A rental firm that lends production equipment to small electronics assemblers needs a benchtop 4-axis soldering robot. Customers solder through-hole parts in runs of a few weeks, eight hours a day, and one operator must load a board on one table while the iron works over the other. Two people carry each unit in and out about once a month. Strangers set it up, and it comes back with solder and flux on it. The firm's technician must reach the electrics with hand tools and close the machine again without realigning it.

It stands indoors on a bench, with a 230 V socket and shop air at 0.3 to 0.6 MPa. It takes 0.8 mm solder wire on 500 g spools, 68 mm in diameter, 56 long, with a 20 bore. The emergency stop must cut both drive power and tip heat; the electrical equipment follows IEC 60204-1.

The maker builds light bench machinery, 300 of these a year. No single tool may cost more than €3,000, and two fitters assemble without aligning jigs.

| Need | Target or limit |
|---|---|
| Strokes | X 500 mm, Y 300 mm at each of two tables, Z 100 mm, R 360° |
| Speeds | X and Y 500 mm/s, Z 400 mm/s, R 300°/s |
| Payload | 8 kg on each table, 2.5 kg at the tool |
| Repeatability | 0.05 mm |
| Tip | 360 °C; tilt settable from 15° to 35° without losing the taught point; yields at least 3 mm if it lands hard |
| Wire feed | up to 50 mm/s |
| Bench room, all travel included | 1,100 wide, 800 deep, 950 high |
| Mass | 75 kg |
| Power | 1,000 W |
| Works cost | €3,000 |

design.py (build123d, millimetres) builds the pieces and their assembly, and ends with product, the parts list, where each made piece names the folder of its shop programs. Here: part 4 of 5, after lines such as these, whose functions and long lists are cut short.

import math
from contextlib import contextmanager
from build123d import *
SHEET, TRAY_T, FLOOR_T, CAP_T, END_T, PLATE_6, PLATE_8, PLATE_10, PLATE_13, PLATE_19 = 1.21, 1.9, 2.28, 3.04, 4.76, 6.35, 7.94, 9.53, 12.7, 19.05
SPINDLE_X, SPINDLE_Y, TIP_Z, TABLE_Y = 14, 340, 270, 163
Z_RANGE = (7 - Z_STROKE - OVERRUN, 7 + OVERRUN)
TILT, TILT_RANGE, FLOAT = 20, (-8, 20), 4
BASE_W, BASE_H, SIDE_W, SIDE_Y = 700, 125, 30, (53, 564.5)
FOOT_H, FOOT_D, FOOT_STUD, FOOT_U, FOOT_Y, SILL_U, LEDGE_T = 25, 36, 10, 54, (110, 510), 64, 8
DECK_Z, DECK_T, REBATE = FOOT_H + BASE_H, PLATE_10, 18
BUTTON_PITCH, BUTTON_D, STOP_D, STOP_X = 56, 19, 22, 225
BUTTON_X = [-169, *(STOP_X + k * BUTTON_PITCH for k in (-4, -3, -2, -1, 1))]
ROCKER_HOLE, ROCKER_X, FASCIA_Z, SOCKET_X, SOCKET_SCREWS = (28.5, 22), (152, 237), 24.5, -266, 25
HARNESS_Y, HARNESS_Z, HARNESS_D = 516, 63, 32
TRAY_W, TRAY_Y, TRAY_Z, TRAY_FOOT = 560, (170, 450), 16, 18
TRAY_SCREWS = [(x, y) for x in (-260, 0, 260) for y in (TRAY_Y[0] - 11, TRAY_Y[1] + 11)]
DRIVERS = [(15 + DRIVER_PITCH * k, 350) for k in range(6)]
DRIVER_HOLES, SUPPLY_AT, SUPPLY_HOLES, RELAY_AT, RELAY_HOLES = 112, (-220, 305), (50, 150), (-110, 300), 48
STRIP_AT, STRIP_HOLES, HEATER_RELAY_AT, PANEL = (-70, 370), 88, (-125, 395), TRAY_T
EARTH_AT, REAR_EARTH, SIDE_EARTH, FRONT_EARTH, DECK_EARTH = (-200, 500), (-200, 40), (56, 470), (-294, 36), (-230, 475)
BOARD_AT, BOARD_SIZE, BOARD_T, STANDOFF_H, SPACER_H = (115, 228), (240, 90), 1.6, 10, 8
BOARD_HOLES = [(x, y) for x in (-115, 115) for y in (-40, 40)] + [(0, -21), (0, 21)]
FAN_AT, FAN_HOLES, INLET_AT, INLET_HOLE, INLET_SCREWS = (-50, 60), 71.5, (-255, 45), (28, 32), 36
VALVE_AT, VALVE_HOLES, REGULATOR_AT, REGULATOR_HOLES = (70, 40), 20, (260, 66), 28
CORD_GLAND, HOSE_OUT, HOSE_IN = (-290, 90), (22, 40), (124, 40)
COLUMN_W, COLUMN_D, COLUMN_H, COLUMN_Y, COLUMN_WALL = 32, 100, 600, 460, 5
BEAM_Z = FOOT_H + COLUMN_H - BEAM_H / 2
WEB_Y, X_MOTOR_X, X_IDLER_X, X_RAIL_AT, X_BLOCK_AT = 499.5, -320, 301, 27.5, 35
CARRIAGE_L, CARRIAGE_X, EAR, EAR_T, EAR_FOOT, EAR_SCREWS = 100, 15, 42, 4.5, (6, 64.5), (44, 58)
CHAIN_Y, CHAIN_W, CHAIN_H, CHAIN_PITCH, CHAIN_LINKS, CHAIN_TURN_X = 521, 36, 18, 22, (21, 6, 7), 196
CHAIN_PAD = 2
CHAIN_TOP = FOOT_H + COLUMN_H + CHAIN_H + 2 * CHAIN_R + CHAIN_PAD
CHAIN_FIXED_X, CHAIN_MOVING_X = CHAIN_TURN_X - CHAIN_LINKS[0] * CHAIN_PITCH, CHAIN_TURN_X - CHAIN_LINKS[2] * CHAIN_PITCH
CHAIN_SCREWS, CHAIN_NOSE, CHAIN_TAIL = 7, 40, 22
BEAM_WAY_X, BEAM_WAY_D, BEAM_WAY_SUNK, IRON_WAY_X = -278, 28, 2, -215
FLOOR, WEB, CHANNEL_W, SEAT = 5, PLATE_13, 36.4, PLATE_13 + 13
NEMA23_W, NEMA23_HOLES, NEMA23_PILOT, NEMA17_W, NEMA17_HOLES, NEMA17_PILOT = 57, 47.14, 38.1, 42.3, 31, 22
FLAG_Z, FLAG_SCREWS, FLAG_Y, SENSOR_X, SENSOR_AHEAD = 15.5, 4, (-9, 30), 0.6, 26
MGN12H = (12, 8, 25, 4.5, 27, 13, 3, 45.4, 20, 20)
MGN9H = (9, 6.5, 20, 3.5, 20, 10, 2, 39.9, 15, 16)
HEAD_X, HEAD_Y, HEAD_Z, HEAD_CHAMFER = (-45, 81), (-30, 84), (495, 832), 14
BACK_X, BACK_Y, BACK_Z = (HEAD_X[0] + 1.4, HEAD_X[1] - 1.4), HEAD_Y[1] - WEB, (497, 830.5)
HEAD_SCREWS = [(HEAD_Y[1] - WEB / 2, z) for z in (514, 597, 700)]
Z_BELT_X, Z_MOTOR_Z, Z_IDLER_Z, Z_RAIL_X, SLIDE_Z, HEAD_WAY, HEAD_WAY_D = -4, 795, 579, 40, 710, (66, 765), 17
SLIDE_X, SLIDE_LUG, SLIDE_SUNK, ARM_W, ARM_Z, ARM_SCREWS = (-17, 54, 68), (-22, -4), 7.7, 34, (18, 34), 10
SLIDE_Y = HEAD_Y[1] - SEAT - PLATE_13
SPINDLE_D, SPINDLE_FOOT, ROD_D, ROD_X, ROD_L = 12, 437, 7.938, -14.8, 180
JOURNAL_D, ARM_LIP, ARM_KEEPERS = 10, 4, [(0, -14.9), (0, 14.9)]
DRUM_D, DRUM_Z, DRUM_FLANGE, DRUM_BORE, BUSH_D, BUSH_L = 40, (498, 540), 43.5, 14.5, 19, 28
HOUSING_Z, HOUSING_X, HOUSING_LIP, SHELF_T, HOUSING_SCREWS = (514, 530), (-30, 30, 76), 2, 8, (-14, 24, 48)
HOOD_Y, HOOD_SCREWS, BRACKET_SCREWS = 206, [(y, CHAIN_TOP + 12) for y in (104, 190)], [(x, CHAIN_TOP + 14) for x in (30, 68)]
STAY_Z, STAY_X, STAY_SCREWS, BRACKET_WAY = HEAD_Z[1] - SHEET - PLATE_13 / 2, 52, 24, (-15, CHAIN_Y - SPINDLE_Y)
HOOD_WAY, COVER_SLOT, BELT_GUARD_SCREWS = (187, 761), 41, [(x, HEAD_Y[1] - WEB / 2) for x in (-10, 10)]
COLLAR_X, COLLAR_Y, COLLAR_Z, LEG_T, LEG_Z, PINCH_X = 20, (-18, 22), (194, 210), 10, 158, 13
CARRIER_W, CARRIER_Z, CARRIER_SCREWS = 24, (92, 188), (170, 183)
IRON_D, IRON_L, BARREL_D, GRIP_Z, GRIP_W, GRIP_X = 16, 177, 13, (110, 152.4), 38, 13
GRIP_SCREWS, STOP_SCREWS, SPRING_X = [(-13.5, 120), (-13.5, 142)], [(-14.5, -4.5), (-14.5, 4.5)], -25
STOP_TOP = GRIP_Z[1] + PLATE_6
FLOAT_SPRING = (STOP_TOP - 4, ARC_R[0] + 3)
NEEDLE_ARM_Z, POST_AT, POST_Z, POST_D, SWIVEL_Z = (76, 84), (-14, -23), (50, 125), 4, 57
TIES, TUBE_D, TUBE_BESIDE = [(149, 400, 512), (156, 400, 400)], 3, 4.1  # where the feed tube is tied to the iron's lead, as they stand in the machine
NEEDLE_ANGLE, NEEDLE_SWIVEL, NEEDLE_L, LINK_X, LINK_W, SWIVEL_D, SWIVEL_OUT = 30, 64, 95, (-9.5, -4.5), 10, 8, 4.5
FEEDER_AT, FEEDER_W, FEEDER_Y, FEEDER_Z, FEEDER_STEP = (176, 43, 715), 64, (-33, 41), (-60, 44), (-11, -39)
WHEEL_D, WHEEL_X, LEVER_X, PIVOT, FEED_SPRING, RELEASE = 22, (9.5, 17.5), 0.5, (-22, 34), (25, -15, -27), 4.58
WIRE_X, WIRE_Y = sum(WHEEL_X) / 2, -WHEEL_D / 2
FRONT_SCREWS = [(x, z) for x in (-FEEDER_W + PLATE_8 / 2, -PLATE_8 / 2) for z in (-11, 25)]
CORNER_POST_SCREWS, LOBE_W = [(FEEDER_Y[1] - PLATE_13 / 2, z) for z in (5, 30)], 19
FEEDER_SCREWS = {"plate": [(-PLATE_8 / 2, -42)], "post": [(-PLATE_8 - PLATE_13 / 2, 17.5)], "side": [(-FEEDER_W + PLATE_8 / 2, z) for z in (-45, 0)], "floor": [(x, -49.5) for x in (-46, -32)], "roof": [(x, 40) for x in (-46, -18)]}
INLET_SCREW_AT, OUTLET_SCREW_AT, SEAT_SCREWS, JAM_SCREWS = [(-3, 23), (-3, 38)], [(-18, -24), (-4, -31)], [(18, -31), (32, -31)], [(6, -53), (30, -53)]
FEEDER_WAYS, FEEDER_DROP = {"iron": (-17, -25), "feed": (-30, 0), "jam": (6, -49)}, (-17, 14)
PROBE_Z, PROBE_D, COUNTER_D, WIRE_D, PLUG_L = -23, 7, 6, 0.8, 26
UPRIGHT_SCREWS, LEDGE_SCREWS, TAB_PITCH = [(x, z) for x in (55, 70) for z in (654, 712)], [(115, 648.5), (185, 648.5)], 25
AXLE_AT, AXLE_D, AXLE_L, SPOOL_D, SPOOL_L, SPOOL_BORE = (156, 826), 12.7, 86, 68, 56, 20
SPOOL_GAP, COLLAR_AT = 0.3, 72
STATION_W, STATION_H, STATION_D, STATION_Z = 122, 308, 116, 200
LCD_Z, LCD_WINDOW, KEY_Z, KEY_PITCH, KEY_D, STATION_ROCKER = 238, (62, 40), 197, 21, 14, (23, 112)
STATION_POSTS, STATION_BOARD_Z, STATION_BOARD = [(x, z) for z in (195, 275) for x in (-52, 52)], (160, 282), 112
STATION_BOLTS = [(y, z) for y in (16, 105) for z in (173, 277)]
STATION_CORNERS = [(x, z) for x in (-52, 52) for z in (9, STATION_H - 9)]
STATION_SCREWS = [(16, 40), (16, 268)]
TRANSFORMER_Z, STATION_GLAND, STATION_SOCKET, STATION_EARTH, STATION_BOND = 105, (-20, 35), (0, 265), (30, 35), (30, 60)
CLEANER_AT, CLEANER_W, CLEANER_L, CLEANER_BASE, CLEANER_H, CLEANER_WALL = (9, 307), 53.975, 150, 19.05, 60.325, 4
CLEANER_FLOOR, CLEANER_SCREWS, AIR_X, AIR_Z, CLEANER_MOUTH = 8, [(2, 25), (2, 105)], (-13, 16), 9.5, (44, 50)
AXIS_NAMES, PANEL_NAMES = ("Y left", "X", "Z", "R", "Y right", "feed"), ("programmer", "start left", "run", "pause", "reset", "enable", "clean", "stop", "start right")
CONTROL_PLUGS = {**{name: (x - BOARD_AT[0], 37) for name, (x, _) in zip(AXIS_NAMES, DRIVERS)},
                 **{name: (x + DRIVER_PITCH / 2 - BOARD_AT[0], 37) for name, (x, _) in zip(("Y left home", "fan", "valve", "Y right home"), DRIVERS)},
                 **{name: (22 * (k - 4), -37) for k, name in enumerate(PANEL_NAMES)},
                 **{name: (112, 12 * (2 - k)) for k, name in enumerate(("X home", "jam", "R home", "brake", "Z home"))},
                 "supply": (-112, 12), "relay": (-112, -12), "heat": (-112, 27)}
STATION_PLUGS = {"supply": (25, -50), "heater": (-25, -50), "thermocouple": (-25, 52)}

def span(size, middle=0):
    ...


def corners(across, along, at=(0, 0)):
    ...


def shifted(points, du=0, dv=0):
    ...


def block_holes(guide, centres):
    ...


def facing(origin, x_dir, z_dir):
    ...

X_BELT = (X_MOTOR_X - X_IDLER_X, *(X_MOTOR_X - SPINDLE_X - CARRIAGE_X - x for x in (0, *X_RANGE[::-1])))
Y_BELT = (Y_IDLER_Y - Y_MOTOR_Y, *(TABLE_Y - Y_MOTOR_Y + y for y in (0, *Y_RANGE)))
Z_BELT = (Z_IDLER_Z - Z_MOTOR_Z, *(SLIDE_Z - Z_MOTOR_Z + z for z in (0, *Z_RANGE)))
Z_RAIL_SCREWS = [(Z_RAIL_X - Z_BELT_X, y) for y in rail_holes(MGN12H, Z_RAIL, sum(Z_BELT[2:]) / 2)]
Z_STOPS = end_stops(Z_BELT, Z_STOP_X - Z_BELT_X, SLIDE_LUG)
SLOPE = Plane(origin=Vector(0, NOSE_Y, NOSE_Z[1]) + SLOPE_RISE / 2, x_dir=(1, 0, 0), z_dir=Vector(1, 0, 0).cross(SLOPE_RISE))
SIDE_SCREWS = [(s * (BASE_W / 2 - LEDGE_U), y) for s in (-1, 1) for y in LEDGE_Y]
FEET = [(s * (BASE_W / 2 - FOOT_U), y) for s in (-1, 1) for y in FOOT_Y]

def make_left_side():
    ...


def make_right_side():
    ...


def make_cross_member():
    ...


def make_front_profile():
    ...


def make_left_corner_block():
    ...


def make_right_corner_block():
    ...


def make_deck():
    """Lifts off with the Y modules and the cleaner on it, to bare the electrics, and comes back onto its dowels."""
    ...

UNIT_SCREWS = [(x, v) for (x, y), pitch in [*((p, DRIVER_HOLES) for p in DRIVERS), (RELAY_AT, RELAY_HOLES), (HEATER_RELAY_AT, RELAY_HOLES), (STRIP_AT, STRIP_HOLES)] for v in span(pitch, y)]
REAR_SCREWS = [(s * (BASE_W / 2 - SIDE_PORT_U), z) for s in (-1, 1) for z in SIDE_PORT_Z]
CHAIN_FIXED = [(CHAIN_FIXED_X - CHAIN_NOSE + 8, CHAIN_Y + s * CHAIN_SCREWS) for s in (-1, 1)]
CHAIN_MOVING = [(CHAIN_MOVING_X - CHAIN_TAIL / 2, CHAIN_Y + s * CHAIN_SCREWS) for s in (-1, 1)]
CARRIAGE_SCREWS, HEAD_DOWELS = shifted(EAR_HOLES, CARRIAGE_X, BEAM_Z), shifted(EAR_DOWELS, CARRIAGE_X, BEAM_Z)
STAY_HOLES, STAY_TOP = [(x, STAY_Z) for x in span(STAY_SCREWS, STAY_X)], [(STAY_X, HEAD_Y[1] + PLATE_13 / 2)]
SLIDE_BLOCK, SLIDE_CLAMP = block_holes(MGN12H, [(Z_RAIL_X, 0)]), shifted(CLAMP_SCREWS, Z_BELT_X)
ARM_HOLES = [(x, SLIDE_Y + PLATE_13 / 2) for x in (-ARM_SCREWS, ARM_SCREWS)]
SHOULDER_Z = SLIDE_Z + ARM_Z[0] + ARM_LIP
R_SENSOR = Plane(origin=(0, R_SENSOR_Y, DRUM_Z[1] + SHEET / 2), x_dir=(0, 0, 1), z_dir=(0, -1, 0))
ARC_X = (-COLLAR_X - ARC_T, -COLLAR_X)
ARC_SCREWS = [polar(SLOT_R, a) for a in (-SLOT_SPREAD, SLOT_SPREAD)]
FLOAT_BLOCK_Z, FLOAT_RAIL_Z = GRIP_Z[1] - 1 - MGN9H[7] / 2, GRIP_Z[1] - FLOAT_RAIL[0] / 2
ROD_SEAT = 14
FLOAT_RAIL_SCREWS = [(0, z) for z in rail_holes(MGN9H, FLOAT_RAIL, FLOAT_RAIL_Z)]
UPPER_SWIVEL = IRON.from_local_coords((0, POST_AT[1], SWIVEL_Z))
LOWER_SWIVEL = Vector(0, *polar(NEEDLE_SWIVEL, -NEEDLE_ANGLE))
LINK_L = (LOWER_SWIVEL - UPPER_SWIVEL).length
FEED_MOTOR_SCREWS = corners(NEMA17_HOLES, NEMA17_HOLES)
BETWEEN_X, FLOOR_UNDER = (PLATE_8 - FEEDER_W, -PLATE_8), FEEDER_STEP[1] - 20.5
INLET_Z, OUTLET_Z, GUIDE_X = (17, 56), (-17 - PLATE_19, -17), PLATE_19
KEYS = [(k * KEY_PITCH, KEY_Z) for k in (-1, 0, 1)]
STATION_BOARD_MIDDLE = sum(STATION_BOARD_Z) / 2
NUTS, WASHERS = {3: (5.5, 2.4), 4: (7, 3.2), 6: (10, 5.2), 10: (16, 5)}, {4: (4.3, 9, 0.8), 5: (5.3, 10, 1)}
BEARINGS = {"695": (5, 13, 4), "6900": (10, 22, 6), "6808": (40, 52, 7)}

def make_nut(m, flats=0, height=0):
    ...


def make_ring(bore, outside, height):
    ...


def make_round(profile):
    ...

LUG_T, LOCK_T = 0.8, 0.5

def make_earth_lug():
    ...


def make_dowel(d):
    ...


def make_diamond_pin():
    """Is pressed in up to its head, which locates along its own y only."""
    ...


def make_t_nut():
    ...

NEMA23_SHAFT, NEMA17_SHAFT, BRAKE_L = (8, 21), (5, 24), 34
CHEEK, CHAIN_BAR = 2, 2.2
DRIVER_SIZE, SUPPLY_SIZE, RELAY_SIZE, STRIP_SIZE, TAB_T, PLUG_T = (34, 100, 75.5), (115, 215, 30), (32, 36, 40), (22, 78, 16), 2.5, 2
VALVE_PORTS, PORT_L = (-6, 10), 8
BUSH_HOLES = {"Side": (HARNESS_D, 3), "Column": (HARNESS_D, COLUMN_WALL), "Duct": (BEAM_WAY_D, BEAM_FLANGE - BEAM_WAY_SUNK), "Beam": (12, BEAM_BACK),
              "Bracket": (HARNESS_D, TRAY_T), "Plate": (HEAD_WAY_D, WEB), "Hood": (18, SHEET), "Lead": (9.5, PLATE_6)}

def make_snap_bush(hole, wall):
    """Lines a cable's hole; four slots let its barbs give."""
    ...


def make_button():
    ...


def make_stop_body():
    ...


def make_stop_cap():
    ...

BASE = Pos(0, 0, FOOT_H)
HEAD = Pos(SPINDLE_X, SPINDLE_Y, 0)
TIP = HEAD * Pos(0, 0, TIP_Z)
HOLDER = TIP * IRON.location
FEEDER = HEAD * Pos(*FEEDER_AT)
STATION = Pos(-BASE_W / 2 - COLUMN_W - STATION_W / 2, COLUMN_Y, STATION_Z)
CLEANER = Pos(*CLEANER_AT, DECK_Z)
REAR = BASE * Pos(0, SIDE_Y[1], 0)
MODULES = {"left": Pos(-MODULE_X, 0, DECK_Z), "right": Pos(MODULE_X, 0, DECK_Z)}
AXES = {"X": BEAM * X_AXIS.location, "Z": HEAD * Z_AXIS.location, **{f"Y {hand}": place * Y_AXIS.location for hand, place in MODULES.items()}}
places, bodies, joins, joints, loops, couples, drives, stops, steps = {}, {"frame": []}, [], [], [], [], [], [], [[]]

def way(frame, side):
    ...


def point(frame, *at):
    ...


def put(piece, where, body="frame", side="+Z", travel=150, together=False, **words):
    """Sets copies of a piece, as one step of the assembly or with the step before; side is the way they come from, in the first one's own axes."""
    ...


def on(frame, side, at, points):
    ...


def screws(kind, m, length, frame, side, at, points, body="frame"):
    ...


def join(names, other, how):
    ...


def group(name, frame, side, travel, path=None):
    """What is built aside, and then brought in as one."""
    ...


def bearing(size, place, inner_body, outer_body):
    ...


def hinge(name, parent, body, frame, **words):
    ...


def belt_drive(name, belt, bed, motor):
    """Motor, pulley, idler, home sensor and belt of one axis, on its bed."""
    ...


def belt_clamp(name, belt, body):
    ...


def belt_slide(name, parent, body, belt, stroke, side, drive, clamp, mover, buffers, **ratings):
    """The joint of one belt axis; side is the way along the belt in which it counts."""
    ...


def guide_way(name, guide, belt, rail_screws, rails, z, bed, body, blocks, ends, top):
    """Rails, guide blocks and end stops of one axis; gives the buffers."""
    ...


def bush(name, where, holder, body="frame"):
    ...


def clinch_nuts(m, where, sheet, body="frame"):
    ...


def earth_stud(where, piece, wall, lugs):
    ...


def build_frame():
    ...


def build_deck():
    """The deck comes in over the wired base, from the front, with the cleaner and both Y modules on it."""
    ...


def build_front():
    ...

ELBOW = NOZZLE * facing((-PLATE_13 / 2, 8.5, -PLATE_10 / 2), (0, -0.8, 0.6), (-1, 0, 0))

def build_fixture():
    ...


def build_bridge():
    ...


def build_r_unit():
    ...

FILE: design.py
def build_head():
    slide, seat = HEAD * Pos(0, 0, SLIDE_Z), HEAD * Pos(0, 0, SHOULDER_Z)
    with group("head", HEAD, "-Y", 260):
        bush("Plate", on(HEAD, "+Y", HEAD_Y[1], [HEAD_WAY]), put("Back plate", HEAD, "head"), "head")
        buffers = guide_way("Z", MGN12H, Z_BELT, Z_RAIL_SCREWS, [Z_RAIL_X - Z_BELT_X], WEB, "head", "slide", [(Z_RAIL_X - Z_BELT_X, 0)], Z_STOPS, WEB)
        drive = belt_drive("Z", Z_BELT, "head", "Brake motor")
        clamp = belt_clamp("Z", Z_BELT, "slide")
        build_r_unit()
        mover = put("Slide plate", slide, "slide", "-Y", 120)
        screws("Cap", 3, 10, slide, "-Y", SLIDE_Y + SLIDE_SUNK, SLIDE_CLAMP, "slide")
        screws("Cap", 3, 8, slide, "-Y", SLIDE_Y + SLIDE_SUNK, SLIDE_BLOCK, "slide")
        with group("arm", HEAD, "-Y", 120):
            arm = put("Spindle arm", slide, "slide")
            rings = [bearing("6900", seat * Pos(0, 0, k * BEARINGS["6900"][2]), "spindle", "slide") for k in (0, 1)]
            put("Washer M4", on(slide, "+Z", ARM_Z[1], ARM_KEEPERS), "slide", travel=10)
            screws("Button", 4, 8, slide, "+Z", ARM_Z[1] + WASHERS[4][2], ARM_KEEPERS, "slide")
        put("Washer M4", on(slide, "+Z", ARM_Z[1], ARM_HOLES), "slide", travel=10)
        screws("Cap", 4, 25, slide, "+Z", ARM_Z[1] + WASHERS[4][2], ARM_HOLES, "slide")
        put("Spindle", seat, "spindle", "-Z", 270)
        join([outer for _, outer in rings], arm, "press")
        for k in (0, 1):  # locked against each other
            put("Spindle nut", seat * Pos(0, 0, 2 * BEARINGS["6900"][2] + k * NUTS[JOURNAL_D][1]), "spindle", travel=15)
    screws("Cap", 5, 16, HEAD, "+Y", HEAD_Y[1] + EAR_FOOT[0], CARRIAGE_SCREWS, "head")
    # 1.2 N m holding, half of it at speed, on a pitch radius of 9.55
    # The range is that of the bare axis: over the cleaner and the tables, the program ends the stroke sooner
    belt_slide("Z", "head", "slide", Z_BELT, Z_RANGE, "+Y", drive, clamp, mover, buffers, rated=63, peak=125, speed=400, brake=True)
    joints.append({"name": "quill", "type": "slide", "on": "drum", "moves": "spindle", "at": point(HEAD, 0, 0, DRUM_Z[0] + BUSH_L / 2), "axis": [0, 0, 1], "range": list(Z_RANGE)})
    loops.append({"between": ["slide", "spindle"], "at": point(seat, 0, 0, 6), "axis": [0, 0, 1]})
    put("Belt guard", HEAD, "head", "-Z", 20)
    screws("Button", 3, 8, HEAD, "-Z", BACK_Z[0] - TRAY_T, BELT_GUARD_SCREWS, "head")
    put("Head cover", HEAD, "head", "-Y", 150)
    for side, at in zip(("-X", "+X"), HEAD_X):
        screws("Button", 3, 8, HEAD, side, at, HEAD_SCREWS, "head")


IRON_SOCKET, = on(FEEDER, "-Z", FLOOR_UNDER, [FEEDER_DROP])


def build_feeder():
    body, upright = "head", HEAD * Pos(0, HEAD_Y[1], 0)
    face = lambda y, z, x=0: FEEDER * facing((x, y, z), (0, 1, 0), (1, 0, 0))
    axle = HEAD * facing((AXLE_AT[0], HEAD_Y[1], AXLE_AT[1]), (1, 0, 0), (0, -1, 0))
    with group("feeder", HEAD, "+X", 160):
        with group("feed drive", FEEDER, "+X", 10):
            put("Feeder plate", FEEDER, body)
            units = [put("Short 42 motor stator", face(0, 0, -PLATE_8), body, "-Z", 40), put("Short 42 motor rotor", face(0, 0, -PLATE_8), "feed wheel", together=True)]
            screws("Countersunk", 3, 12, FEEDER, "+X", 0, FEED_MOTOR_SCREWS, body)
            put("Feeder post", FEEDER, body, "-X", 50)
            screws("Countersunk", 3, 16, FEEDER, "+X", 0, CORNER_POST_SCREWS, body)
            with group("lever", FEEDER, "+X", 30):
                put("Feed lever", FEEDER, "lever")
                put("Washer M5", face(-WHEEL_D, 0, LEVER_X + PLATE_8), "lever", travel=10)
                roller = face(-WHEEL_D, 0, LEVER_X + PLATE_8 + WASHERS[5][2] - WHEEL_X[0])
                with group("pressure wheel", FEEDER, "+X", 20):
                    rim = put("Pressure wheel", roller, "pressure wheel")
                    for k in (0, 1):
                        join(bearing("695", roller * Pos(0, 0, WHEEL_X[0] + k * BEARINGS["695"][2]), "lever", "pressure wheel")[1], rim, "press")
                screws("Button", 5, 16, roller, "+Z", WHEEL_X[1], [(0, 0)], "lever")
            put("Shoulder screw", face(*PIVOT), body, travel=25)
            wheel = put("Feed wheel", face(0, 0), "feed wheel", travel=30)
            screws("Set", 3, 4, face(0, 0), "+Y", NEMA17_SHAFT[0] / 2 + 3.5, [(0, 5.5)], "feed wheel")
            put("Feed spring", FEEDER * Pos(LEVER_X + PLATE_8 / 2, FEED_SPRING[0], FEED_SPRING[2] - 2), body, "-Z", 20)
            put("Spring seat", FEEDER, body, "-Z", 10)
            screws("Cap", 3, 16, FEEDER, "+X", PLATE_10, SEAT_SCREWS, body)
            put("Inlet guide", FEEDER, body, "+X", 30)
            screws("Cap", 3, 25, FEEDER, "+X", GUIDE_X, INLET_SCREW_AT, body)
            put("Jam sensor", FEEDER, body, "+X", 30), put("Counter wheel", FEEDER, body, together=True)
            screws("Cap", 3, 16, FEEDER, "+X", 9, JAM_SCREWS, body)
            put("Outlet guide", FEEDER, body, "-Y", 40)
            screws("Cap", 3, 20, FEEDER, "+X", GUIDE_X - 3.5, OUTLET_SCREW_AT, body)
            put("Tube fitting", on(FEEDER, "-Z", OUTLET_Z[0], [(WIRE_X, WIRE_Y)]), body, travel=15)
        plate = put("Upright", upright, body, "+Y", 30)
        bush("Lead", on(FEEDER, "+Y", FEEDER_Y[1] + PLATE_6, FEEDER_WAYS.values()), plate, body)
        put("Feeder ledge", upright, body, "-Y", 80)
        screws("Button", 4, 8, upright, "-Y", -CAP_T, LEDGE_SCREWS, body)
        with group("feeder floor", FEEDER, "-X", 70):
            put("Feeder floor", FEEDER, body)
            put("Feeder socket", IRON_SOCKET, body, travel=15)
        for piece in ("Feeder roof", "Feeder side"):
            put(piece, FEEDER, body, "-X", 70)
        screws("Cap", 4, 12, FEEDER, "+Y", FEEDER_Y[1] + PLATE_6, [p for points in FEEDER_SCREWS.values() for p in points], body)
        put("Feeder front", FEEDER, body, "-Y", 30)
        screws("Countersunk", 3, 10, FEEDER, "-Y", FEEDER_Y[0], FRONT_SCREWS, body)
        put("Spool axle", axle, body, travel=30)
        screws("Cap", 6, 16, upright, "+Y", PLATE_6, [AXLE_AT], body)
    screws("Cap", 4, 14, upright, "+Y", PLATE_6, UPRIGHT_SCREWS, body)
    spool = axle * Pos(0, 0, SPOOL_GAP)
    put("Spool", spool, "spool", travel=100), put("Solder coil", spool, "spool", together=True)
    put("Spool sleeve", axle, body, travel=100)
    put("Spool collar", axle * Pos(0, 0, COLLAR_AT), body, travel=30)
    screws("Set", 3, 4, axle, "+X", AXLE_D / 2 + 4, [(0, COLLAR_AT + 5)], body)
    hinge("spool", body, "spool", spool * Pos(0, 0, SPOOL_L / 2), holds_by="load")
    hinge("feed", body, "feed wheel", face(0, 0))
    hinge("feed lever", body, "lever", face(*PIVOT, LEVER_X + PLATE_8 / 2), range=[-RELEASE, 0])
    hinge("pressure wheel", "lever", "pressure wheel", face(-WHEEL_D, 0, WIRE_X))
    # The wheels touch only when empty: the wire lies 0.5 deep in the groove, lifts the lever by 0.3 and turns the pressure wheel
    couples.append({"follows": "pressure wheel", "drive": "feed", "between": [rim, wheel], "friction": True})
    stops.extend([{"joint": "feed lever", "at": 0, "between": [rim, wheel]}, {"joint": "feed lever", "at": -RELEASE, "between": ["Feed lever-1", "Outlet guide-1"]}])
    drives.append({"joint": "feed", "by": units, "rated": 0.2, "peak": 0.4, "speed": 260})  # 50 mm of wire a second


CHAIN_BEND, CHAIN_FREE = 180 / CHAIN_LINKS[1], (CHAIN_LINKS[0], CHAIN_LINKS[0] + CHAIN_LINKS[1])
CHAIN_PLAY = 2  # degrees that a link gives beyond straight and beyond its bend


def chain_bends(x):
    """The angle at each pin of the drag chain with the head moved by x."""
    turn = CHAIN_LINKS[0] + x / 2 / CHAIN_PITCH
    slope = [min(max(k + 0.5 - turn, 0), CHAIN_LINKS[1]) * CHAIN_BEND for k in range(-1, sum(CHAIN_LINKS) + 1)]
    return [b - a for a, b in zip(slope, slope[1:])]


CHAIN = [Pos(CHAIN_FIXED_X, CHAIN_Y, FOOT_H + COLUMN_H + CHAIN_H / 2)]
for bend in chain_bends(0)[1:]:
    CHAIN.append(CHAIN[-1] * Pos(CHAIN_PITCH, 0, 0) * Rot(0, -bend, 0))


def build_chain():
    with group("chain bracket", HEAD, "+Y", 150):
        bracket = put("Chain bracket", HEAD, "head")
        clinch_nuts(3, on(Pos(), "+Z", CHAIN_TOP + TRAY_T, CHAIN_MOVING), bracket, "head")
        for side, at in (("+X", BACK_X[0] + TRAY_T), ("-X", BACK_X[1] - TRAY_T)):
            clinch_nuts(3, on(HEAD, side, at, HOOD_SCREWS), bracket, "head")
        bush("Bracket", on(HEAD, "+Z", CHAIN_TOP + TRAY_T, [BRACKET_WAY]), bracket, "head")
    screws("Cap", 4, 10, HEAD, "+Y", HEAD_Y[1] + TRAY_T, BRACKET_SCREWS, "head")
    with group("chain", Pos(), "+Y", 60):
        put("Chain fixed end", CHAIN[0])
        for k, link in enumerate(CHAIN[:-1]):
            put("Chain link", link, f"link {k + 1}", in_place="opened")
            rest, play = chain_bends(0)[k], CHAIN_PLAY if k else 0  # the first link lies on the beam
            hinge(f"link {k + 1}", f"link {k}" if k else "frame", f"link {k + 1}", link * Rot(90, 0, 0), range=[-rest - play, CHAIN_BEND - rest + play], limp=True)
        put("Chain moving end", CHAIN[-1], "head", in_place="opened")
    loops.append({"between": [f"link {sum(CHAIN_LINKS)}", "head"], "at": point(CHAIN[-1], 0, 0, 0), "axis": [0, 1, 0]})
    screws("Button", 3, 8, Pos(), "+Z", FOOT_H + COLUMN_H + CHAIN_BAR, CHAIN_FIXED)
    screws("Button", 3, 8, Pos(), "-Z", CHAIN_TOP - CHAIN_PAD - CHAIN_BAR, CHAIN_MOVING, "head")
    put("Hood stay", HEAD, "head", "+Y", 20)
    screws("Cap", 4, 20, HEAD, "+Y", HEAD_Y[1] + PLATE_13, STAY_HOLES, "head")
    bush("Hood", on(HEAD, "+X", HEAD_X[1], [HOOD_WAY]), put("Motor hood", HEAD, "head", "+Z", 120), "head")
    screws("Button", 4, 8, HEAD, "+Z", HEAD_Z[1], STAY_TOP, "head")
    for side, at in zip(("-X", "+X"), HEAD_X):
        screws("Button", 3, 6, HEAD, side, at, HOOD_SCREWS, "head")


def build_iron():
    with group("collar", TIP, "-Z", 165):
        collar = put("Collar", TIP, "spindle")
        put("Drive rod", TIP * Pos(ROD_X, 0, COLLAR_Z[1] - ROD_SEAT), "spindle", travel=30)
        screws("Set", 3, 12, TIP, "-Y", -ROD_D / 2 - 12, [(ROD_X, COLLAR_Z[1] - ROD_SEAT / 2)], "spindle")
    screws("Cap", 4, 30, TIP, "+Y", COLLAR_Y[1] - 5, [(PINCH_X, sum(COLLAR_Z) / 2)], "spindle")
    join("Spindle-1", collar, "clamp")
    rail = HOLDER * facing((ARC_X[1], 0, FLOAT_RAIL_Z), (0, 1, 0), (-1, 0, 0))
    with group("iron holder", TIP, "-X", 90):
        clamp = put("Iron clamp", HOLDER, "iron")
        put("Float rail", rail, "iron", travel=20)
        screws("Cap", 3, 8, HOLDER, "-X", ARC_X[1] - MGN9H[1] + MGN9H[3], FLOAT_RAIL_SCREWS, "iron")
        put("Float block", HOLDER * facing((ARC_X[1], 0, FLOAT_BLOCK_Z), (0, 1, 0), (-1, 0, 0)), "arc", "+Y", 60)
        stop = put("Float stop", HOLDER, "iron", travel=20)
        screws("Countersunk", 3, 12, HOLDER, "+Z", STOP_TOP, STOP_SCREWS, "iron")
        handle = put("Iron handle", HOLDER, "iron", travel=180)
        put("Iron heater", HOLDER, "iron", together=True)
        screws("Cap", 4, 25, HOLDER, "+X", GRIP_X - 4.2, GRIP_SCREWS, "iron")
        join(handle, clamp, "clamp")
        carrier = put("Carrier", HOLDER, "arc", "-X", 20)
        screws("Cap", 3, 8, HOLDER, "-X", ARC_X[0] - PLATE_6 + 0.85, block_holes(MGN9H, [(0, FLOAT_BLOCK_Z)]), "arc")
        put("Float spring", HOLDER * Pos(SPRING_X, 0, FLOAT_SPRING[0]), "arc", travel=20)
        arc = put("Arc", TIP, "arc", **{"from": way(HOLDER, "+Z")}, travel=20)
        screws("Cap", 4, 14, HOLDER, "-X", ARC_X[0] - PLATE_6, [(0, z) for z in CARRIER_SCREWS], "arc")
    put("Washer M4", on(TIP, "-X", ARC_X[0], ARC_SCREWS), "spindle", travel=20)
    bolts = screws("Cap", 4, 20, TIP, "-X", ARC_X[0] - WASHERS[4][2], ARC_SCREWS, "spindle")
    arm_z = sum(NEEDLE_ARM_Z) / 2
    join(handle, put("Needle arm", HOLDER, "iron", "-Z", 72), "clamp")
    put("Iron tip", HOLDER, "iron", "-Z", 32), put("Iron sleeve", HOLDER, "iron", "-Z", 60)
    screws("Cap", 3, 16, HOLDER, "+X", 10, [(19, arm_z)], "iron")
    put("Needle post", HOLDER * Pos(*POST_AT, POST_Z[0]), "iron", "-Z", 52)
    screws("Cap", 3, 6, HOLDER, "-X", POST_AT[0] - POST_D / 2 - 6, [(POST_AT[1], arm_z)], "iron")
    link = TIP * facing(UPPER_SWIVEL + Vector(sum(LINK_X) / 2, 0, 0), LOWER_SWIVEL - UPPER_SWIVEL, (1, 0, 0))
    needle = TIP * Rot(NEEDLE_ANGLE, 0, 0)
    upper = HOLDER * facing((LINK_X[0], POST_AT[1], SWIVEL_Z), (0, 1, 0), (-1, 0, 0))
    lower = needle * facing((LINK_X[1], 0, NEEDLE_SWIVEL), (0, 1, 0), (1, 0, 0))
    with group("needle link", HOLDER, "-Z", 20):
        put("Needle link", link, "iron")
        put("Swivel", upper, "iron", travel=15), put("Swivel", lower, "iron", travel=15)
        screws("Cap", 3, 5, link, "+Y", 7.5, [(0, 0), (LINK_L, 0)], "iron")
    put("Iron plug", IRON_SOCKET, "head", travel=15)
    put("Needle", needle, "iron", travel=90)
    put("Cable tie", [Pos(at) for at in TIES], "head", in_place="tied")
    for swivel in (upper, lower):
        screws("Cap", 3, 6, swivel, "+Z", SWIVEL_OUT + POST_D / 2 + 6, [(0, 0)], "iron")
    joints.append({"name": "tilt", "type": "hinge", "on": "spindle", "moves": "arc", "at": point(TIP, sum(ARC_X) / 2, 0, 0), "axis": [-1, 0, 0], "range": list(TILT_RANGE), "holds_by": [collar, arc]})
    joints.append({"name": "float", "type": "slide", "on": "arc", "moves": "iron", "at": point(HOLDER, ARC_X[1] - 5, 0, FLOAT_BLOCK_Z), "axis": way(HOLDER, "+Z"), "range": [0, FLOAT]})
    stops.extend([{"joint": "tilt", "at": TILT_RANGE[0], "between": [arc, bolts[1]]}, {"joint": "tilt", "at": TILT_RANGE[1], "between": [arc, bolts[0]]},
                  {"joint": "float", "at": 0, "between": [stop, carrier]}, {"joint": "float", "at": FLOAT, "between": [stop, arc]}])


STATION_PCB = STATION * facing((0, STANDOFF_H, STATION_BOARD_MIDDLE), (-1, 0, 0), (0, 1, 0))

def build_station():
    inner, back = STATION_W / 2 - 2 * SHEET, STATION_D - SHEET
    with group("station", STATION, "-X", 150):
        front = put("Station front", STATION)
        clinch_nuts(4, on(STATION, "-X", inner, STATION_BOLTS[:2]), front)
        clinch_nuts(3, on(STATION, "+X", -inner, STATION_SCREWS), front)
        earth_stud(on(STATION, "+Z", 0, [STATION_BOND]), front, SHEET, 1)
        join(put("Standoff", on(STATION, "+Y", 0, STATION_POSTS[2:]), travel=15), front, "press")
        put("Fibre washer", on(STATION, "+Y", SHEET, STATION_POSTS[:2]), travel=15)
        put("Spacer", on(STATION, "+Y", STANDOFF_H - SPACER_H, STATION_POSTS[:2]), travel=15)
        screws("Button", 3, 6, STATION, "-Y", 0, STATION_POSTS[:2])
        with group("station board", STATION, "+Y", 30):
            board = put("Station board", STATION_PCB)
            join(put("Display", on(STATION, "-Y", 0, [(0, LCD_Z)]), travel=20), board, "solder")
            join(put("Key", on(STATION, "-Y", 0, KEYS), travel=20), board, "solder")
        screws("Button", 3, 5, STATION, "+Y", STANDOFF_H + BOARD_T, STATION_POSTS)
        rocker = on(STATION, "-Y", 0, [STATION_ROCKER])[0] * Rot(0, 0, 90)
        join(put("Station rocker case", rocker, travel=50), front, "snap"), put("Station rocker", rocker, together=True)
        put("Station tie", on(STATION, "+Y", SHEET, STATION_CORNERS), travel=20)
        screws("Button", 3, 8, STATION, "-Y", 0, STATION_CORNERS)
        with group("station shell", STATION, "+Y", 140):
            shell = put("Station shell", STATION)
            clinch_nuts(4, on(STATION, "-X", inner + SHEET, STATION_BOLTS[2:]), shell)
            earth_stud(on(STATION, "-Y", STATION_D, [STATION_EARTH]), shell, SHEET, 3)
            put("Transformer", on(STATION, "-Y", back, [(0, TRANSFORMER_Z)]), travel=100)
            screws("Cap", 6, 50, STATION, "+Y", STATION_D, [(0, TRANSFORMER_Z)])
            put("Nut M6", on(STATION, "-Y", back - 42, [(0, TRANSFORMER_Z)]), travel=15)
            put("Gland", on(STATION, "+Y", STATION_D, [STATION_GLAND]), travel=20)
            put("Gland nut", on(STATION, "-Y", back, [STATION_GLAND]), travel=15)
            put("Iron socket", on(STATION, "+Y", STATION_D, [STATION_SOCKET]), travel=20)
            put("Socket nut", on(STATION, "-Y", back, [STATION_SOCKET]), travel=15)
        screws("Button", 3, 6, STATION, "-X", -STATION_W / 2, STATION_SCREWS)
        screws("Button", 3, 8, STATION, "+Y", STATION_D, STATION_CORNERS)
        join(put("Station foot", on(STATION, "+Z", 0, corners(96, 84, (0, STATION_D / 2))), side="-Z", travel=20), front, "glue")
    plate = Pos(-BASE_W / 2, COLUMN_Y, STATION_Z)
    put("Station clamp", plate, side="+X", travel=30)
    put("Washer M4", on(plate, "+X", CAP_T, STATION_BOLTS), travel=20)
    screws("Cap", 4, 45, plate, "+X", CAP_T + WASHERS[4][2], STATION_BOLTS)


CONTROL_PCB = BASE * Pos(*BOARD_AT, TRAY_Z - TRAY_T + STANDOFF_H)


def build_rear():
    inlet = [(x, INLET_AT[1]) for x in span(INLET_SCREWS, INLET_AT[0])]
    with group("rear panel", REAR, "+Y", 100):
        panel = put("Rear panel", REAR)
        earth_stud(on(REAR, "-Y", PANEL, [REAR_EARTH]), panel, PANEL, 1)
        put("Fan", on(REAR, "-Y", 0, [FAN_AT]), travel=40)
        screws("Button", 4, 35, REAR, "+Y", PANEL, corners(FAN_HOLES, FAN_HOLES, FAN_AT))
        put("Nut M4", on(REAR, "-Y", -25, corners(FAN_HOLES, FAN_HOLES, FAN_AT)), travel=15)
        put("Mains inlet", on(REAR, "+Y", PANEL, [INLET_AT]), travel=70)
        screws("Button", 3, 8, REAR, "+Y", PANEL + 3, inlet)
        put("Nut M3", on(REAR, "-Y", 0, inlet), travel=10)
        put("Air valve", on(REAR, "-Y", 0, [VALVE_AT]), travel=40)
        screws("Button", 3, 8, REAR, "+Y", PANEL, [(x, VALVE_AT[1]) for x in span(VALVE_HOLES, VALVE_AT[0])])
        put("Regulator", REAR * facing((REGULATOR_AT[0], PANEL, REGULATOR_AT[1]), (-1, 0, 0), (0, 1, 0)), travel=40)
        screws("Button", 4, 8, REAR, "-Y", 0, [(x, REGULATOR_AT[1]) for x in span(REGULATOR_HOLES, REGULATOR_AT[0])])
        put("Gland", on(REAR, "+Y", PANEL, [CORD_GLAND]), travel=20)
        put("Gland nut", on(REAR, "-Y", 0, [CORD_GLAND]), travel=15)
        join(put("Grommet", on(REAR, "+Y", PANEL, [HOSE_OUT, HOSE_IN]), travel=20), panel, "snap")
    screws("Button", 5, 12, REAR, "+Y", PANEL, REAR_SCREWS)


def build_electrics():
    """They go in first, and are plugged from above while the base is still open."""
    tray = BASE * Pos(0, 0, TRAY_Z)
    with group("floor", BASE, "-Z", 130):
        floor = put("Floor", BASE)
        clinch_nuts(4, on(BASE, "-Z", 0, TRAY_SCREWS), floor)
        earth_stud(on(BASE, "+Z", 0, [EARTH_AT]), floor, FLOOR_T, 4)
        with group("tray", BASE, "+Z", 60):
            plate = put("Tray", BASE)
            join(put("Standoff", on(tray, "+Z", -TRAY_T, shifted(BOARD_HOLES, *BOARD_AT)), side="-Z", travel=15), plate, "press")
            clinch_nuts(4, on(tray, "-Z", -TRAY_T, UNIT_SCREWS), plate)
            put("Power supply", tray * Pos(*SUPPLY_AT, 0), travel=50)
            screws("Button", 4, 6, tray, "-Z", -TRAY_T, corners(*SUPPLY_HOLES, SUPPLY_AT))
            put("Step driver", on(tray, "+Z", 0, DRIVERS), travel=90)
            put("Stop relay", tray * Pos(*RELAY_AT, 0), travel=60)
            put("Heater relay", tray * Pos(*HEATER_RELAY_AT, 0), travel=60)
            put("Terminal strip", tray * Pos(*STRIP_AT, 0), travel=60)
            screws("Button", 4, 8, tray, "+Z", TAB_T, UNIT_SCREWS)
            put("Control board", CONTROL_PCB, travel=40)
            screws("Button", 3, 6, CONTROL_PCB, "+Z", BOARD_T, BOARD_HOLES)
        screws("Button", 4, 8, BASE, "+Z", FLOOR_T + TRAY_T, TRAY_SCREWS)
    screws("Button", 4, 10, BASE, "-Z", 0, SIDE_SCREWS)
    put("Foot", on(BASE, "+Z", 0, FEET), side="-Z", travel=30)


def traverse(start, end, seconds, **others):
    count, moves = abs(end - start), []
    for k in range(1, count + 1):
        x = 2 * CHAIN_PITCH * (start + k * (end - start) // count)
        links = {f"link {n + 1}": bend - rest for n, (bend, rest) in enumerate(zip(chain_bends(x)[:-1], chain_bends(0))) if n not in CHAIN_FREE}
        moves.append({"move": {"X": x, **links, **{name.replace("_", " "): a + (b - a) * k / count for name, (a, b) in others.items()}}, "seconds": seconds / count, "steady": True})
    return moves


# ---------------------------------------------------------------- cables

def run(body, corners, radius, frame=Pos(), lane=(0, 0)):
    """A cable's points along a polyline with rounded corners. lane: its place in a flat bundle that bends about y."""
    corners = [Vector(*p) for p in corners]
    ways = [(b - a).normalized() for a, b in zip(corners, corners[1:])]
    marks = [(corners[0], ways[0])]
    for corner, before, after in zip(corners[1:], ways, ways[1:]):
        lead = radius * math.tan(math.radians(before.get_angle(after)) / 2)
        marks += [(corner - before * lead, before), (corner + after * lead, after)]
    marks.append((corners[-1], ways[-1]))
    marks = [(p + Vector(-w.Z * lane[1], lane[0], w.X * lane[1]), w) for k, (p, w) in enumerate(marks) if k == 0 or (p - marks[k - 1][0]).length > 0.01]
    return [[body, point(frame, *p), [round(v, 4) for v in (frame * Pos(w)).position - frame.position]] for p, w in marks]


def hanging(*marks):
    """A free cable's points (body, x, y, z); the first and last only give its way at the ends."""
    spots = [Vector(*mark[1:]) for mark in marks]
    return [[mark[0], [round(v, 3) for v in b], [round(v, 4) for v in ((b - a).normalized() * (k != len(marks) - 3) + (c - b).normalized() * (k != 0)).normalized()]]
            for k, (mark, a, b, c) in enumerate(zip(marks[1:], spots, spots[1:], spots[2:]))]


cables = []
FAT, TWIN, THIN, CORE, HOSE = 5, 4, 3, 2.8, 6
BLACK_SHEATH, GREY_SHEATH = "black rubber", "grey rubber"


def cable(d, finish, *parts):
    cables.append({"d": d, "finish": finish, "through": [mark for part in parts for mark in part]})


def wire(d, finish, *corners, frame=Pos()):
    cable(d, finish, run("frame", corners, 3.4 * d, frame))


def plug(name, height):
    """A cable's way up from its plug on the control board."""
    x, y, z = point(CONTROL_PCB, *CONTROL_PLUGS[name], BOARD_T)
    return (x, y, z), (x, y, height)


TRAY_TOP, DRIVER_X = FOOT_H + TRAY_Z, dict(zip(AXIS_NAMES, (x for x, _ in DRIVERS)))
DRIVER_Y, MOTOR_LEAD_Z, GAP_Z = span(DRIVER_SIZE[1] + 2 * PLUG_T, DRIVERS[0][1]), 104, 111
# The harness's lanes: across the chain, and toward the inside of its loop
LANES = {"Z": (-8.4, -2.4), "R": (-2.8, -2.4), "feed": (2.8, -2.4), "X": (8.4, -2.4), "iron": (8.4, -2.4), "Z home": (-8, 2.4), "brake": (-4, 2.4), "R home": (0, 2.4), "jam": (4, 2.4), "X home": (8, 2.4)}
HARNESS_R = 19
RUN_Z = [FOOT_H + COLUMN_H + CHAIN_H / 2 - 2 * HARNESS_R, CHAIN_TOP - CHAIN_PAD - CHAIN_H / 2 + 2 * HARNESS_R]  # in the beam's duct, and in the hood


def up_the_column(name):
    """From a driver or the control board, up the right column into the beam's duct."""
    (u, v), column, z = LANES[name], (BASE_W + COLUMN_W) / 2, FOOT_H + HARNESS_Z
    turn, y = 280 - u, HARNESS_Y + u
    if name in DRIVER_X:
        start = [(DRIVER_X[name], DRIVER_Y[1], MOTOR_LEAD_Z), (DRIVER_X[name], 460 + u, MOTOR_LEAD_Z), (turn, 460 + u, z + v)]
    else:
        start = [*plug(name, z + v), (turn, plug(name, 0)[0][1], z + v)]
    return [*run("frame", [*start, (turn, y, z + v), (turn + HARNESS_R, y, z + v)], 17),
            *run("frame", [(BASE_W / 2 - SIDE_W, HARNESS_Y, z), (column, HARNESS_Y, z), (column, HARNESS_Y, RUN_Z[0]), (column - 60, HARNESS_Y, RUN_Z[0])], HARNESS_R, lane=(u, v)),
            *run("frame", [(100, CHAIN_Y, RUN_Z[0]), (-150, CHAIN_Y, RUN_Z[0])], 0, lane=(u, v))]


def through_the_chain(name):
    """From the duct up into the drag chain, along its links, and up into the motor hood."""
    (u, v), low, high = LANES[name], RUN_Z[0], RUN_Z[1] - 2 * HARNESS_R
    out = CHAIN_MOVING_X - CHAIN_TAIL - 2
    return [*run("frame", [(BEAM_WAY_X + HARNESS_R, CHAIN_Y, low), (BEAM_WAY_X, CHAIN_Y, low), (BEAM_WAY_X, CHAIN_Y, low + 2 * HARNESS_R), (BEAM_WAY_X + HARNESS_R, CHAIN_Y, low + 2 * HARNESS_R)], HARNESS_R, lane=(u, v)),
            *([f"link {k + 1}", point(link, CHAIN_PITCH / 2, u, v), way(link, "+X")] for k, link in enumerate(CHAIN[:-1]) if k > 12 or k % 4 == 3),
            *run("head", [(out, CHAIN_Y, high), (out - HARNESS_R, CHAIN_Y, high), (out - HARNESS_R, CHAIN_Y, RUN_Z[1]), (out, CHAIN_Y, RUN_Z[1])], HARNESS_R, lane=(u, v))]


def in_the_head(name, d, x, *corners):
    """On from the hood's lane as far as x, and then by corners."""
    y, z = CHAIN_Y - SPINDLE_Y + LANES[name][0], RUN_Z[1] + LANES[name][1]
    return run("head", [(CHAIN_MOVING_X - CHAIN_TAIL - SPINDLE_X, y, z), (x, y, z), *corners], 3.3 * d, HEAD)


def to_the_feeder(name, d, *ends):
    x, z = FEEDER_AT[0] + FEEDER_WAYS[name][0], FEEDER_AT[2] + FEEDER_WAYS[name][1]
    return in_the_head(name, d, x - 42, (x - 42, 150, RUN_Z[1]), (x, 112, z), *((x, FEEDER_AT[1] + y, z + drop) for y, drop in ends))


def wire_power():
    inlet, ledge = Vector(INLET_AT[0], SIDE_Y[1] + PANEL - 48, FOOT_H + INLET_AT[1]), Vector(SUPPLY_AT[0], SUPPLY_AT[1] + SUPPLY_SIZE[1] / 2 - 8, TRAY_TOP + SUPPLY_SIZE[2] - 10)
    terminal = lambda k, z: [(ledge.X + 11 * k, ledge.Y, ledge.Z), (ledge.X + 11 * k, ledge.Y, z)]
    stud, tab_z = (EARTH_AT[0], EARTH_AT[1], FOOT_H + 12), span(12, FOOT_H + FASCIA_Z)
    for s, finish in ((-1, "brown rubber"), (1, "blue rubber")):
        x, lane, front, tab = inlet.X + 7 * s, -303 + 3 * s, 68 + 3 * s, ROCKER_X[1] + 6 * s
        wire(CORE, finish, (x, inlet.Y, inlet.Z), (x, 490 - 3 * s, inlet.Z), (lane, 490 - 3 * s, tab_z[0]), (lane, front, tab_z[0]), (tab, front, tab_z[0]), (tab, 30, tab_z[0]))
        up = terminal(-3.5 + s / 2, 82 + 2 * s)
        wire(CORE, finish, (tab, 30, tab_z[1]), (tab, front, tab_z[1]), (lane, front, tab_z[1]), (lane, ledge.Y, up[1][2]), *up[::-1])
    wire(CORE, "green rubber", (inlet.X, inlet.Y, inlet.Z + 8), (inlet.X, stud[1], inlet.Z + 8), (stud[0], stud[1], inlet.Z + 8), stud)
    wire(CORE, "green rubber", (stud[0], stud[1] - 2, stud[2] - 2), (stud[0], 470, stud[2] - 2), (ledge.X - 22, 440, 80), *terminal(-2, 80)[::-1])
    sill, low = (SIDE_EARTH[0] - BASE_W / 2, SIDE_EARTH[1], FOOT_H + FLOOR_T + LEDGE_T + 3.5), stud[2] - 2
    wire(CORE, "green rubber", (stud[0], stud[1] + 2, low), (stud[0], 520, low), (REAR_EARTH[0], 535, FOOT_H + REAR_EARTH[1]), (REAR_EARTH[0], SIDE_Y[1] + PANEL - 12, FOOT_H + REAR_EARTH[1]))
    wire(CORE, "green rubber", (stud[0] - 2, stud[1], low), (-235, stud[1], low), (-270, sill[1], sill[2]), (sill[0] + 2, *sill[1:]))
    wire(CORE, "green rubber", (sill[0], sill[1] - 2, sill[2]), (sill[0], 50, sill[2]), (FRONT_EARTH[0], FRONT_EARTH[1] + 2, low))
    wire(CORE, "green rubber", (sill[0] + 2, *sill[1:]), (DECK_EARTH[0], sill[1], sill[2]), (*DECK_EARTH, DECK_Z - DECK_T - 3.5))
    relay, strip = (*RELAY_AT, TRAY_TOP + RELAY_SIZE[2]), (*STRIP_AT, TRAY_TOP + STRIP_SIZE[2])
    down = lambda at, dx, dy, z: [(at[0] + dx, at[1] + dy, z), (at[0] + dx, at[1] + dy, at[2])]
    wire(3.5, "red rubber", *terminal(4, 96), *down(relay, -8, 10, 96))
    wire(3.5, "red rubber", *down(relay, 8, 10, 96)[::-1], *down(strip, 0, -30, 96))
    wire(3.5, BLACK_SHEATH, *terminal(1, 102), *down(strip, 0, -14, 102))
    wire(4, GREY_SHEATH, *terminal(2.5, 110), (-40, 270, 110), *plug("supply", 110)[::-1])
    wire(TWIN, GREY_SHEATH, *down(relay, 0, -10, 98)[::-1], *plug("relay", 98)[::-1])
    cut_out = (*HEATER_RELAY_AT, TRAY_TOP + RELAY_SIZE[2])
    wire(FAT, "brown rubber", *terminal(-4, 120), *down(cut_out, 0, 10, 120))
    wire(TWIN, GREY_SHEATH, *down(cut_out, 0, -10, 116)[::-1], *plug("heat", 116)[::-1])
    for k, name in enumerate(AXIS_NAMES):
        z, (x, y, _) = 75 + 4.6 * k, down(strip, 0, 34 - 5 * k, 0)[0]
        wire(4.5, "red rubber", (x, y, strip[2]), (x, y, z), (x, 438, z), (DRIVER_X[name], 438, z), (DRIVER_X[name], DRIVER_Y[1], z))
        wire(4, GREY_SHEATH, *plug(name, 80), (DRIVER_X[name], DRIVER_Y[0], 80))
    gland, rear = (CORD_GLAND[0], FOOT_H + CORD_GLAND[1]), point(STATION, STATION_GLAND[0], STATION_D, STATION_GLAND[1])
    tab = point(STATION, STATION_ROCKER[0], 30, STATION_ROCKER[1] - 6)
    wire(6.5, BLACK_SHEATH, *terminal(-3.5, gland[1]), (gland[0], 490, gland[1]), (gland[0], 625, gland[1]), (rear[0], 625, gland[1]), (rear[0], 625, rear[2]), (rear[0], tab[1] + 28, rear[2]), (tab[0], tab[1] + 28, tab[2]), tab)
    earth, socket = (STATION_EARTH[0], STATION_D - 12, STATION_EARTH[1]), (STATION_SOCKET[0], STATION_D - 9, STATION_SOCKET[1])
    board = lambda name, y: [(-STATION_PLUGS[name][0], at, STATION_BOARD_MIDDLE + STATION_PLUGS[name][1]) for at in (STANDOFF_H + BOARD_T, y)]
    coil_y = STATION_D - SHEET - 42
    wire(CORE, "green rubber", (STATION_GLAND[0], STATION_D - 9, earth[2]), (STATION_GLAND[0], 90, earth[2]), (earth[0], 90, earth[2]), earth, frame=STATION)
    wire(CORE, "green rubber", earth, (*STATION_BOND, earth[2]), (*STATION_BOND, 12), frame=STATION)
    wire(CORE, "green rubber", earth, (earth[0], 84, earth[2]), (52, 84, earth[2]), (52, 84, socket[2] - 4), (socket[0], 84, socket[2] - 4), (*socket[:2], socket[2] - 4), frame=STATION)
    wire(4.5, BLACK_SHEATH, (STATION_ROCKER[0], 30, STATION_ROCKER[1] + 6), (STATION_ROCKER[0], coil_y, STATION_ROCKER[1] + 6), frame=STATION)
    wire(4.5, "red rubber", *board("supply", 45), (-25, 45, TRANSFORMER_Z), (-25, coil_y, TRANSFORMER_Z), frame=STATION)
    wire(4.5, "red rubber", *board("heater", 60), (socket[0] + 3, 60, socket[2]), (socket[0] + 3, *socket[1:]), frame=STATION)
    wire(THIN, "green rubber", *board("thermocouple", 40), (socket[0] - 3, 75, socket[2] + 3), (socket[0] - 3, socket[1], socket[2] + 3), frame=STATION)


def wire_base():
    slope, rear = BASE * SLOPE.location, SIDE_Y[1]
    on_slope = dict(zip([name for name in PANEL_NAMES if name not in ("programmer", "enable")], sorted([*BUTTON_X, STOP_X])))
    for name, x in on_slope.items():
        back = -42 if name == "stop" else -30
        bend = point(slope, x, 0, -62)
        wire(TWIN, GREY_SHEATH, point(slope, x, 0, back), bend, (x, 85, bend[2]), *plug(name, bend[2])[::-1])
    for name, x, y in (("programmer", SOCKET_X, 9), ("enable", ROCKER_X[0], 22)):
        wire(TWIN, GREY_SHEATH, (x, y, FOOT_H + FASCIA_Z), (x, 42, FOOT_H + FASCIA_Z), (x, 62, 66), (x, 100, 72), *plug(name, 72)[::-1])
    for hand in MODULES:
        name = f"Y {hand}"
        sensor, face = point(AXES[name], SENSOR_X, Y_BELT[3] + SENSOR_AHEAD, FLOOR), point(AXES[name], 0, -NEMA23_W / 2, MOTOR_LEAD_Z - DECK_Z)
        start = plug(f"{name} home", GAP_Z)
        wire(THIN, GREY_SHEATH, *start, (start[0][0], 415, GAP_Z), (*sensor[:2], GAP_Z), sensor)
        x = DRIVER_X[name]
        wire(FAT, BLACK_SHEATH, (x, DRIVER_Y[1], MOTOR_LEAD_Z), *([(x, 450, MOTOR_LEAD_Z), (face[0], 450, MOTOR_LEAD_Z), face] if hand == "left" else [(x, *face[1:])]))
    fan, valve = plug("fan", GAP_Z), plug("valve", GAP_Z)
    wire(TWIN, GREY_SHEATH, *fan, (fan[0][0], rear - 12, GAP_Z), (FAN_AT[0] + 40, rear - 12, GAP_Z))
    wire(TWIN, GREY_SHEATH, *valve, (valve[0][0], 480, GAP_Z), (VALVE_AT[0] + 33, rear - 11, GAP_Z), (VALVE_AT[0] + 33, rear - 11, FOOT_H + VALVE_AT[1] + 10))


def wire_axes():
    sensor = point(AXES["X"], SENSOR_X, X_BELT[3] + SENSOR_AHEAD, FLOOR)
    y, z = CHAIN_Y + LANES["X"][0], RUN_Z[0] - LANES["X"][1]
    cable(FAT, BLACK_SHEATH, up_the_column("X"), run("frame", [(-155, y, z), (-170, y, z), (-205, CHAIN_Y - 4, 583), (X_MOTOR_X + NEMA23_W / 2, CHAIN_Y - 4, 583)], 30))
    y, z = CHAIN_Y + LANES["X home"][0], RUN_Z[0] - LANES["X home"][1]
    cable(THIN, GREY_SHEATH, up_the_column("X home"), run("frame", [(-155, y, z), (-165, y, z), (-190, CHAIN_Y, sensor[2]), (sensor[0], CHAIN_Y, sensor[2]), sensor], 12))
    side, (way_x, way_z) = Z_BELT_X + NEMA23_W / 2, HEAD_WAY
    sensor = (Z_BELT_X + SENSOR_X, HEAD_Y[1] - FLOOR, Z_MOTOR_Z + Z_BELT[3] + SENSOR_AHEAD)
    r_sensor, r_motor = tuple(R_SENSOR.origin), HOUSING_Z[0] + SHELF_T + 48
    ends = {"Z": (FAT, in_the_head("Z", FAT, 46, (46, 115, Z_MOTOR_Z - 12), (side, 115, Z_MOTOR_Z - 12))),
            "brake": (THIN, in_the_head("brake", THIN, 38, (38, 157, Z_MOTOR_Z), (side - 1, 157, Z_MOTOR_Z))),
            "Z home": (THIN, in_the_head("Z home", THIN, 22, (22, 110, sensor[2]), (sensor[0], 110, sensor[2]), sensor)),
            "R": (FAT, in_the_head("R", FAT, way_x - 3, (way_x - 3, 130, way_z), (way_x - 3, 35, way_z), (way_x - 3, 35, r_motor))),
            "R home": (THIN, in_the_head("R home", THIN, way_x + 4, (way_x + 4, 130, way_z), (way_x + 4, 64, way_z), (way_x + 4, 64, r_sensor[2]), (0, 64, r_sensor[2]), r_sensor)),
            "feed": (FAT, to_the_feeder("feed", FAT, (NEMA17_W / 2, 0))),
            "jam": (THIN, to_the_feeder("jam", THIN, (38, 0)))}
    for name, (d, end) in ends.items():
        cable(d, BLACK_SHEATH if d == FAT else GREY_SHEATH, up_the_column(name), through_the_chain(name), end)


def wire_iron():
    socket, y, z = point(STATION, STATION_SOCKET[0], STATION_D + 34, STATION_SOCKET[1]), CHAIN_Y + LANES["iron"][0], RUN_Z[0] - LANES["iron"][1]
    tied = lambda beside: [("head", x, y - beside, z + along) for x, y, z in TIES for along in (4, 0, -4)]
    drop, top = point(IRON_SOCKET, 0, 0, PLUG_L), point(HOLDER, 0, 0, IRON_L)
    cable(FAT, BLACK_SHEATH, run("frame", [socket, (socket[0], 635, socket[2]), (socket[0], 635, BEAM_Z - 20), (IRON_WAY_X, 635, BEAM_Z - 20), (IRON_WAY_X, y, BEAM_Z - 20), (IRON_WAY_X, y, z), (IRON_WAY_X - 20, y, z)], 17),
          through_the_chain("iron"), to_the_feeder("iron", FAT, (FEEDER_DROP[1], 0), (FEEDER_DROP[1], FLOOR_UNDER + 9 - FEEDER_WAYS["iron"][1])))
    cable(FAT, BLACK_SHEATH, [["head", drop, [0, 0, -1]]],
          hanging(("head", *drop), ("head", 160, 400, 590), *tied(0), ("head", 151, 400, 376), ("head", 129, 400, 349), ("head", 80, 402, 318), ("iron", 32, 404, 338), ("iron", 48, 412, 412),
                  ("iron", 48, 416, 452), ("iron", *point(HOLDER, 0, 0, IRON_L + 4)), ("iron", *top)), [["iron", top, way(HOLDER, "-Z")]])
    outlet, needle = point(FEEDER, WIRE_X, WIRE_Y, OUTLET_Z[0] - 3), TIP * Rot(NEEDLE_ANGLE, 0, 0)
    cable(TUBE_D, "white plastic", [["head", outlet, [0, 0, -1]]],
          hanging(("head", *outlet), ("head", *outlet[:2], 650), ("head", 202, 386, 580), ("head", 156, 395, 536), *tied(TUBE_BESIDE), ("head", 155, 391, 376), ("head", 130, 362, 338), ("iron", 52, 330, 378), ("iron", 26, 284, 396),
                  ("iron", *point(needle, 0, 0, NEEDLE_L + 2)), ("iron", *point(needle, 0, 0, 0))), [["iron", point(needle, 0, 0, NEEDLE_L - 12), way(needle, "-Z")]])
    inlet = point(FEEDER, WIRE_X, WIRE_Y, INLET_Z[1] + 6)
    coil = (SPINDLE_X + AXLE_AT[0] + SPOOL_D / 2 - 4, inlet[1] + 4, AXLE_AT[1])
    cable(WIRE_D, "steel", [["head", list(coil), [0, 0, -1]], ["head", inlet, [0, 0, -1]], ["head", outlet, [0, 0, -1]]])


def pipe_air():
    rear, port_y, z = SIDE_Y[1], SIDE_Y[1] - 22 - PORT_L, FOOT_H + VALVE_AT[1]
    outlet, inlet = (VALVE_AT[0] + x for x in VALVE_PORTS)
    regulator = (REGULATOR_AT[0] - 20 - PORT_L, rear + PANEL + 20, FOOT_H + REGULATOR_AT[1])
    wire(HOSE, BLACK_SHEATH, regulator, (200, *regulator[1:]), (HOSE_IN[0], regulator[1], z), (HOSE_IN[0], port_y - 26, z), (inlet, port_y - 26, z), (inlet, port_y, z))
    fitting = point(CLEANER, AIR_X[1], CLEANER_L + 3, AIR_Z)
    wire(HOSE, BLACK_SHEATH, (outlet, port_y, z), (outlet, port_y - 26, z), (HOSE_OUT[0], port_y - 26, z), (HOSE_OUT[0], rear + 26, z), (fitting[0], rear + 26, DECK_Z + HOSE / 2), (fitting[0], 510, fitting[2]), fitting)
    fitting = point(CLEANER, AIR_X[0], -3, AIR_Z)
    wire(4, "clear", point(ELBOW, 0, -5, 9), point(ELBOW, 0, -42, 9), (-22, 262, 190), (fitting[0], 268, fitting[2]), fitting)


def copies(piece, shape):
    return [place * shape for place in places[piece]]


if __name__ == "__main__":
    build_frame()
    build_electrics()
    build_bridge()
    build_head()
    build_feeder()
    build_chain()
    build_station()
    build_deck()
    build_front()
    build_rear()
    build_iron()
    build_fixture()

    assembly = Compound(children=[
        *copies("Left side", make_left_side()),  # Left side
        *copies("Cross member", make_cross_member()),  # Cross member
        *copies("Right side", make_right_side()),  # Right side
        *copies("Side bush", make_snap_bush(*BUSH_HOLES["Side"])),  # Side bush
        *copies("Earth lug", make_earth_lug()),  # Earth lug
        *copies("Lock washer", make_ring(4.3, 8, LOCK_T)),  # Lock washer
        *copies("T-nut", make_t_nut()),  # T-nut
        *copies("Left corner block", make_left_corner_block()),  # Left corner block
        *copies("Right corner block", make_right_corner_block()),  # Right corner block
        *copies("Dowel 5", make_dowel(5)),  # Dowel 5
        *copies("Diamond pin", make_diamond_pin()),  # Diamond pin
        *copies("Deck", make_deck()),  # Deck
        *copies("Front profile", make_front_profile()),  # Front profile
        *copies("Earth stud", make_round([(0, 0), (4, 0), (4, 12), (0, 12)])),  # Earth stud
        *copies("Nut M4", make_nut(4)),  # Nut M4
        *copies("Button", make_button()),  # Button
        *copies("Button nut", make_nut(BUTTON_D, 22, 3)),  # Button nut
        *copies("Stop button", make_stop_body()),  # Stop button
        *copies("Stop cap", make_stop_cap()),  # Stop cap
        *copies("Stop nut", make_nut(STOP_D, 26, 4)),  # Stop nut
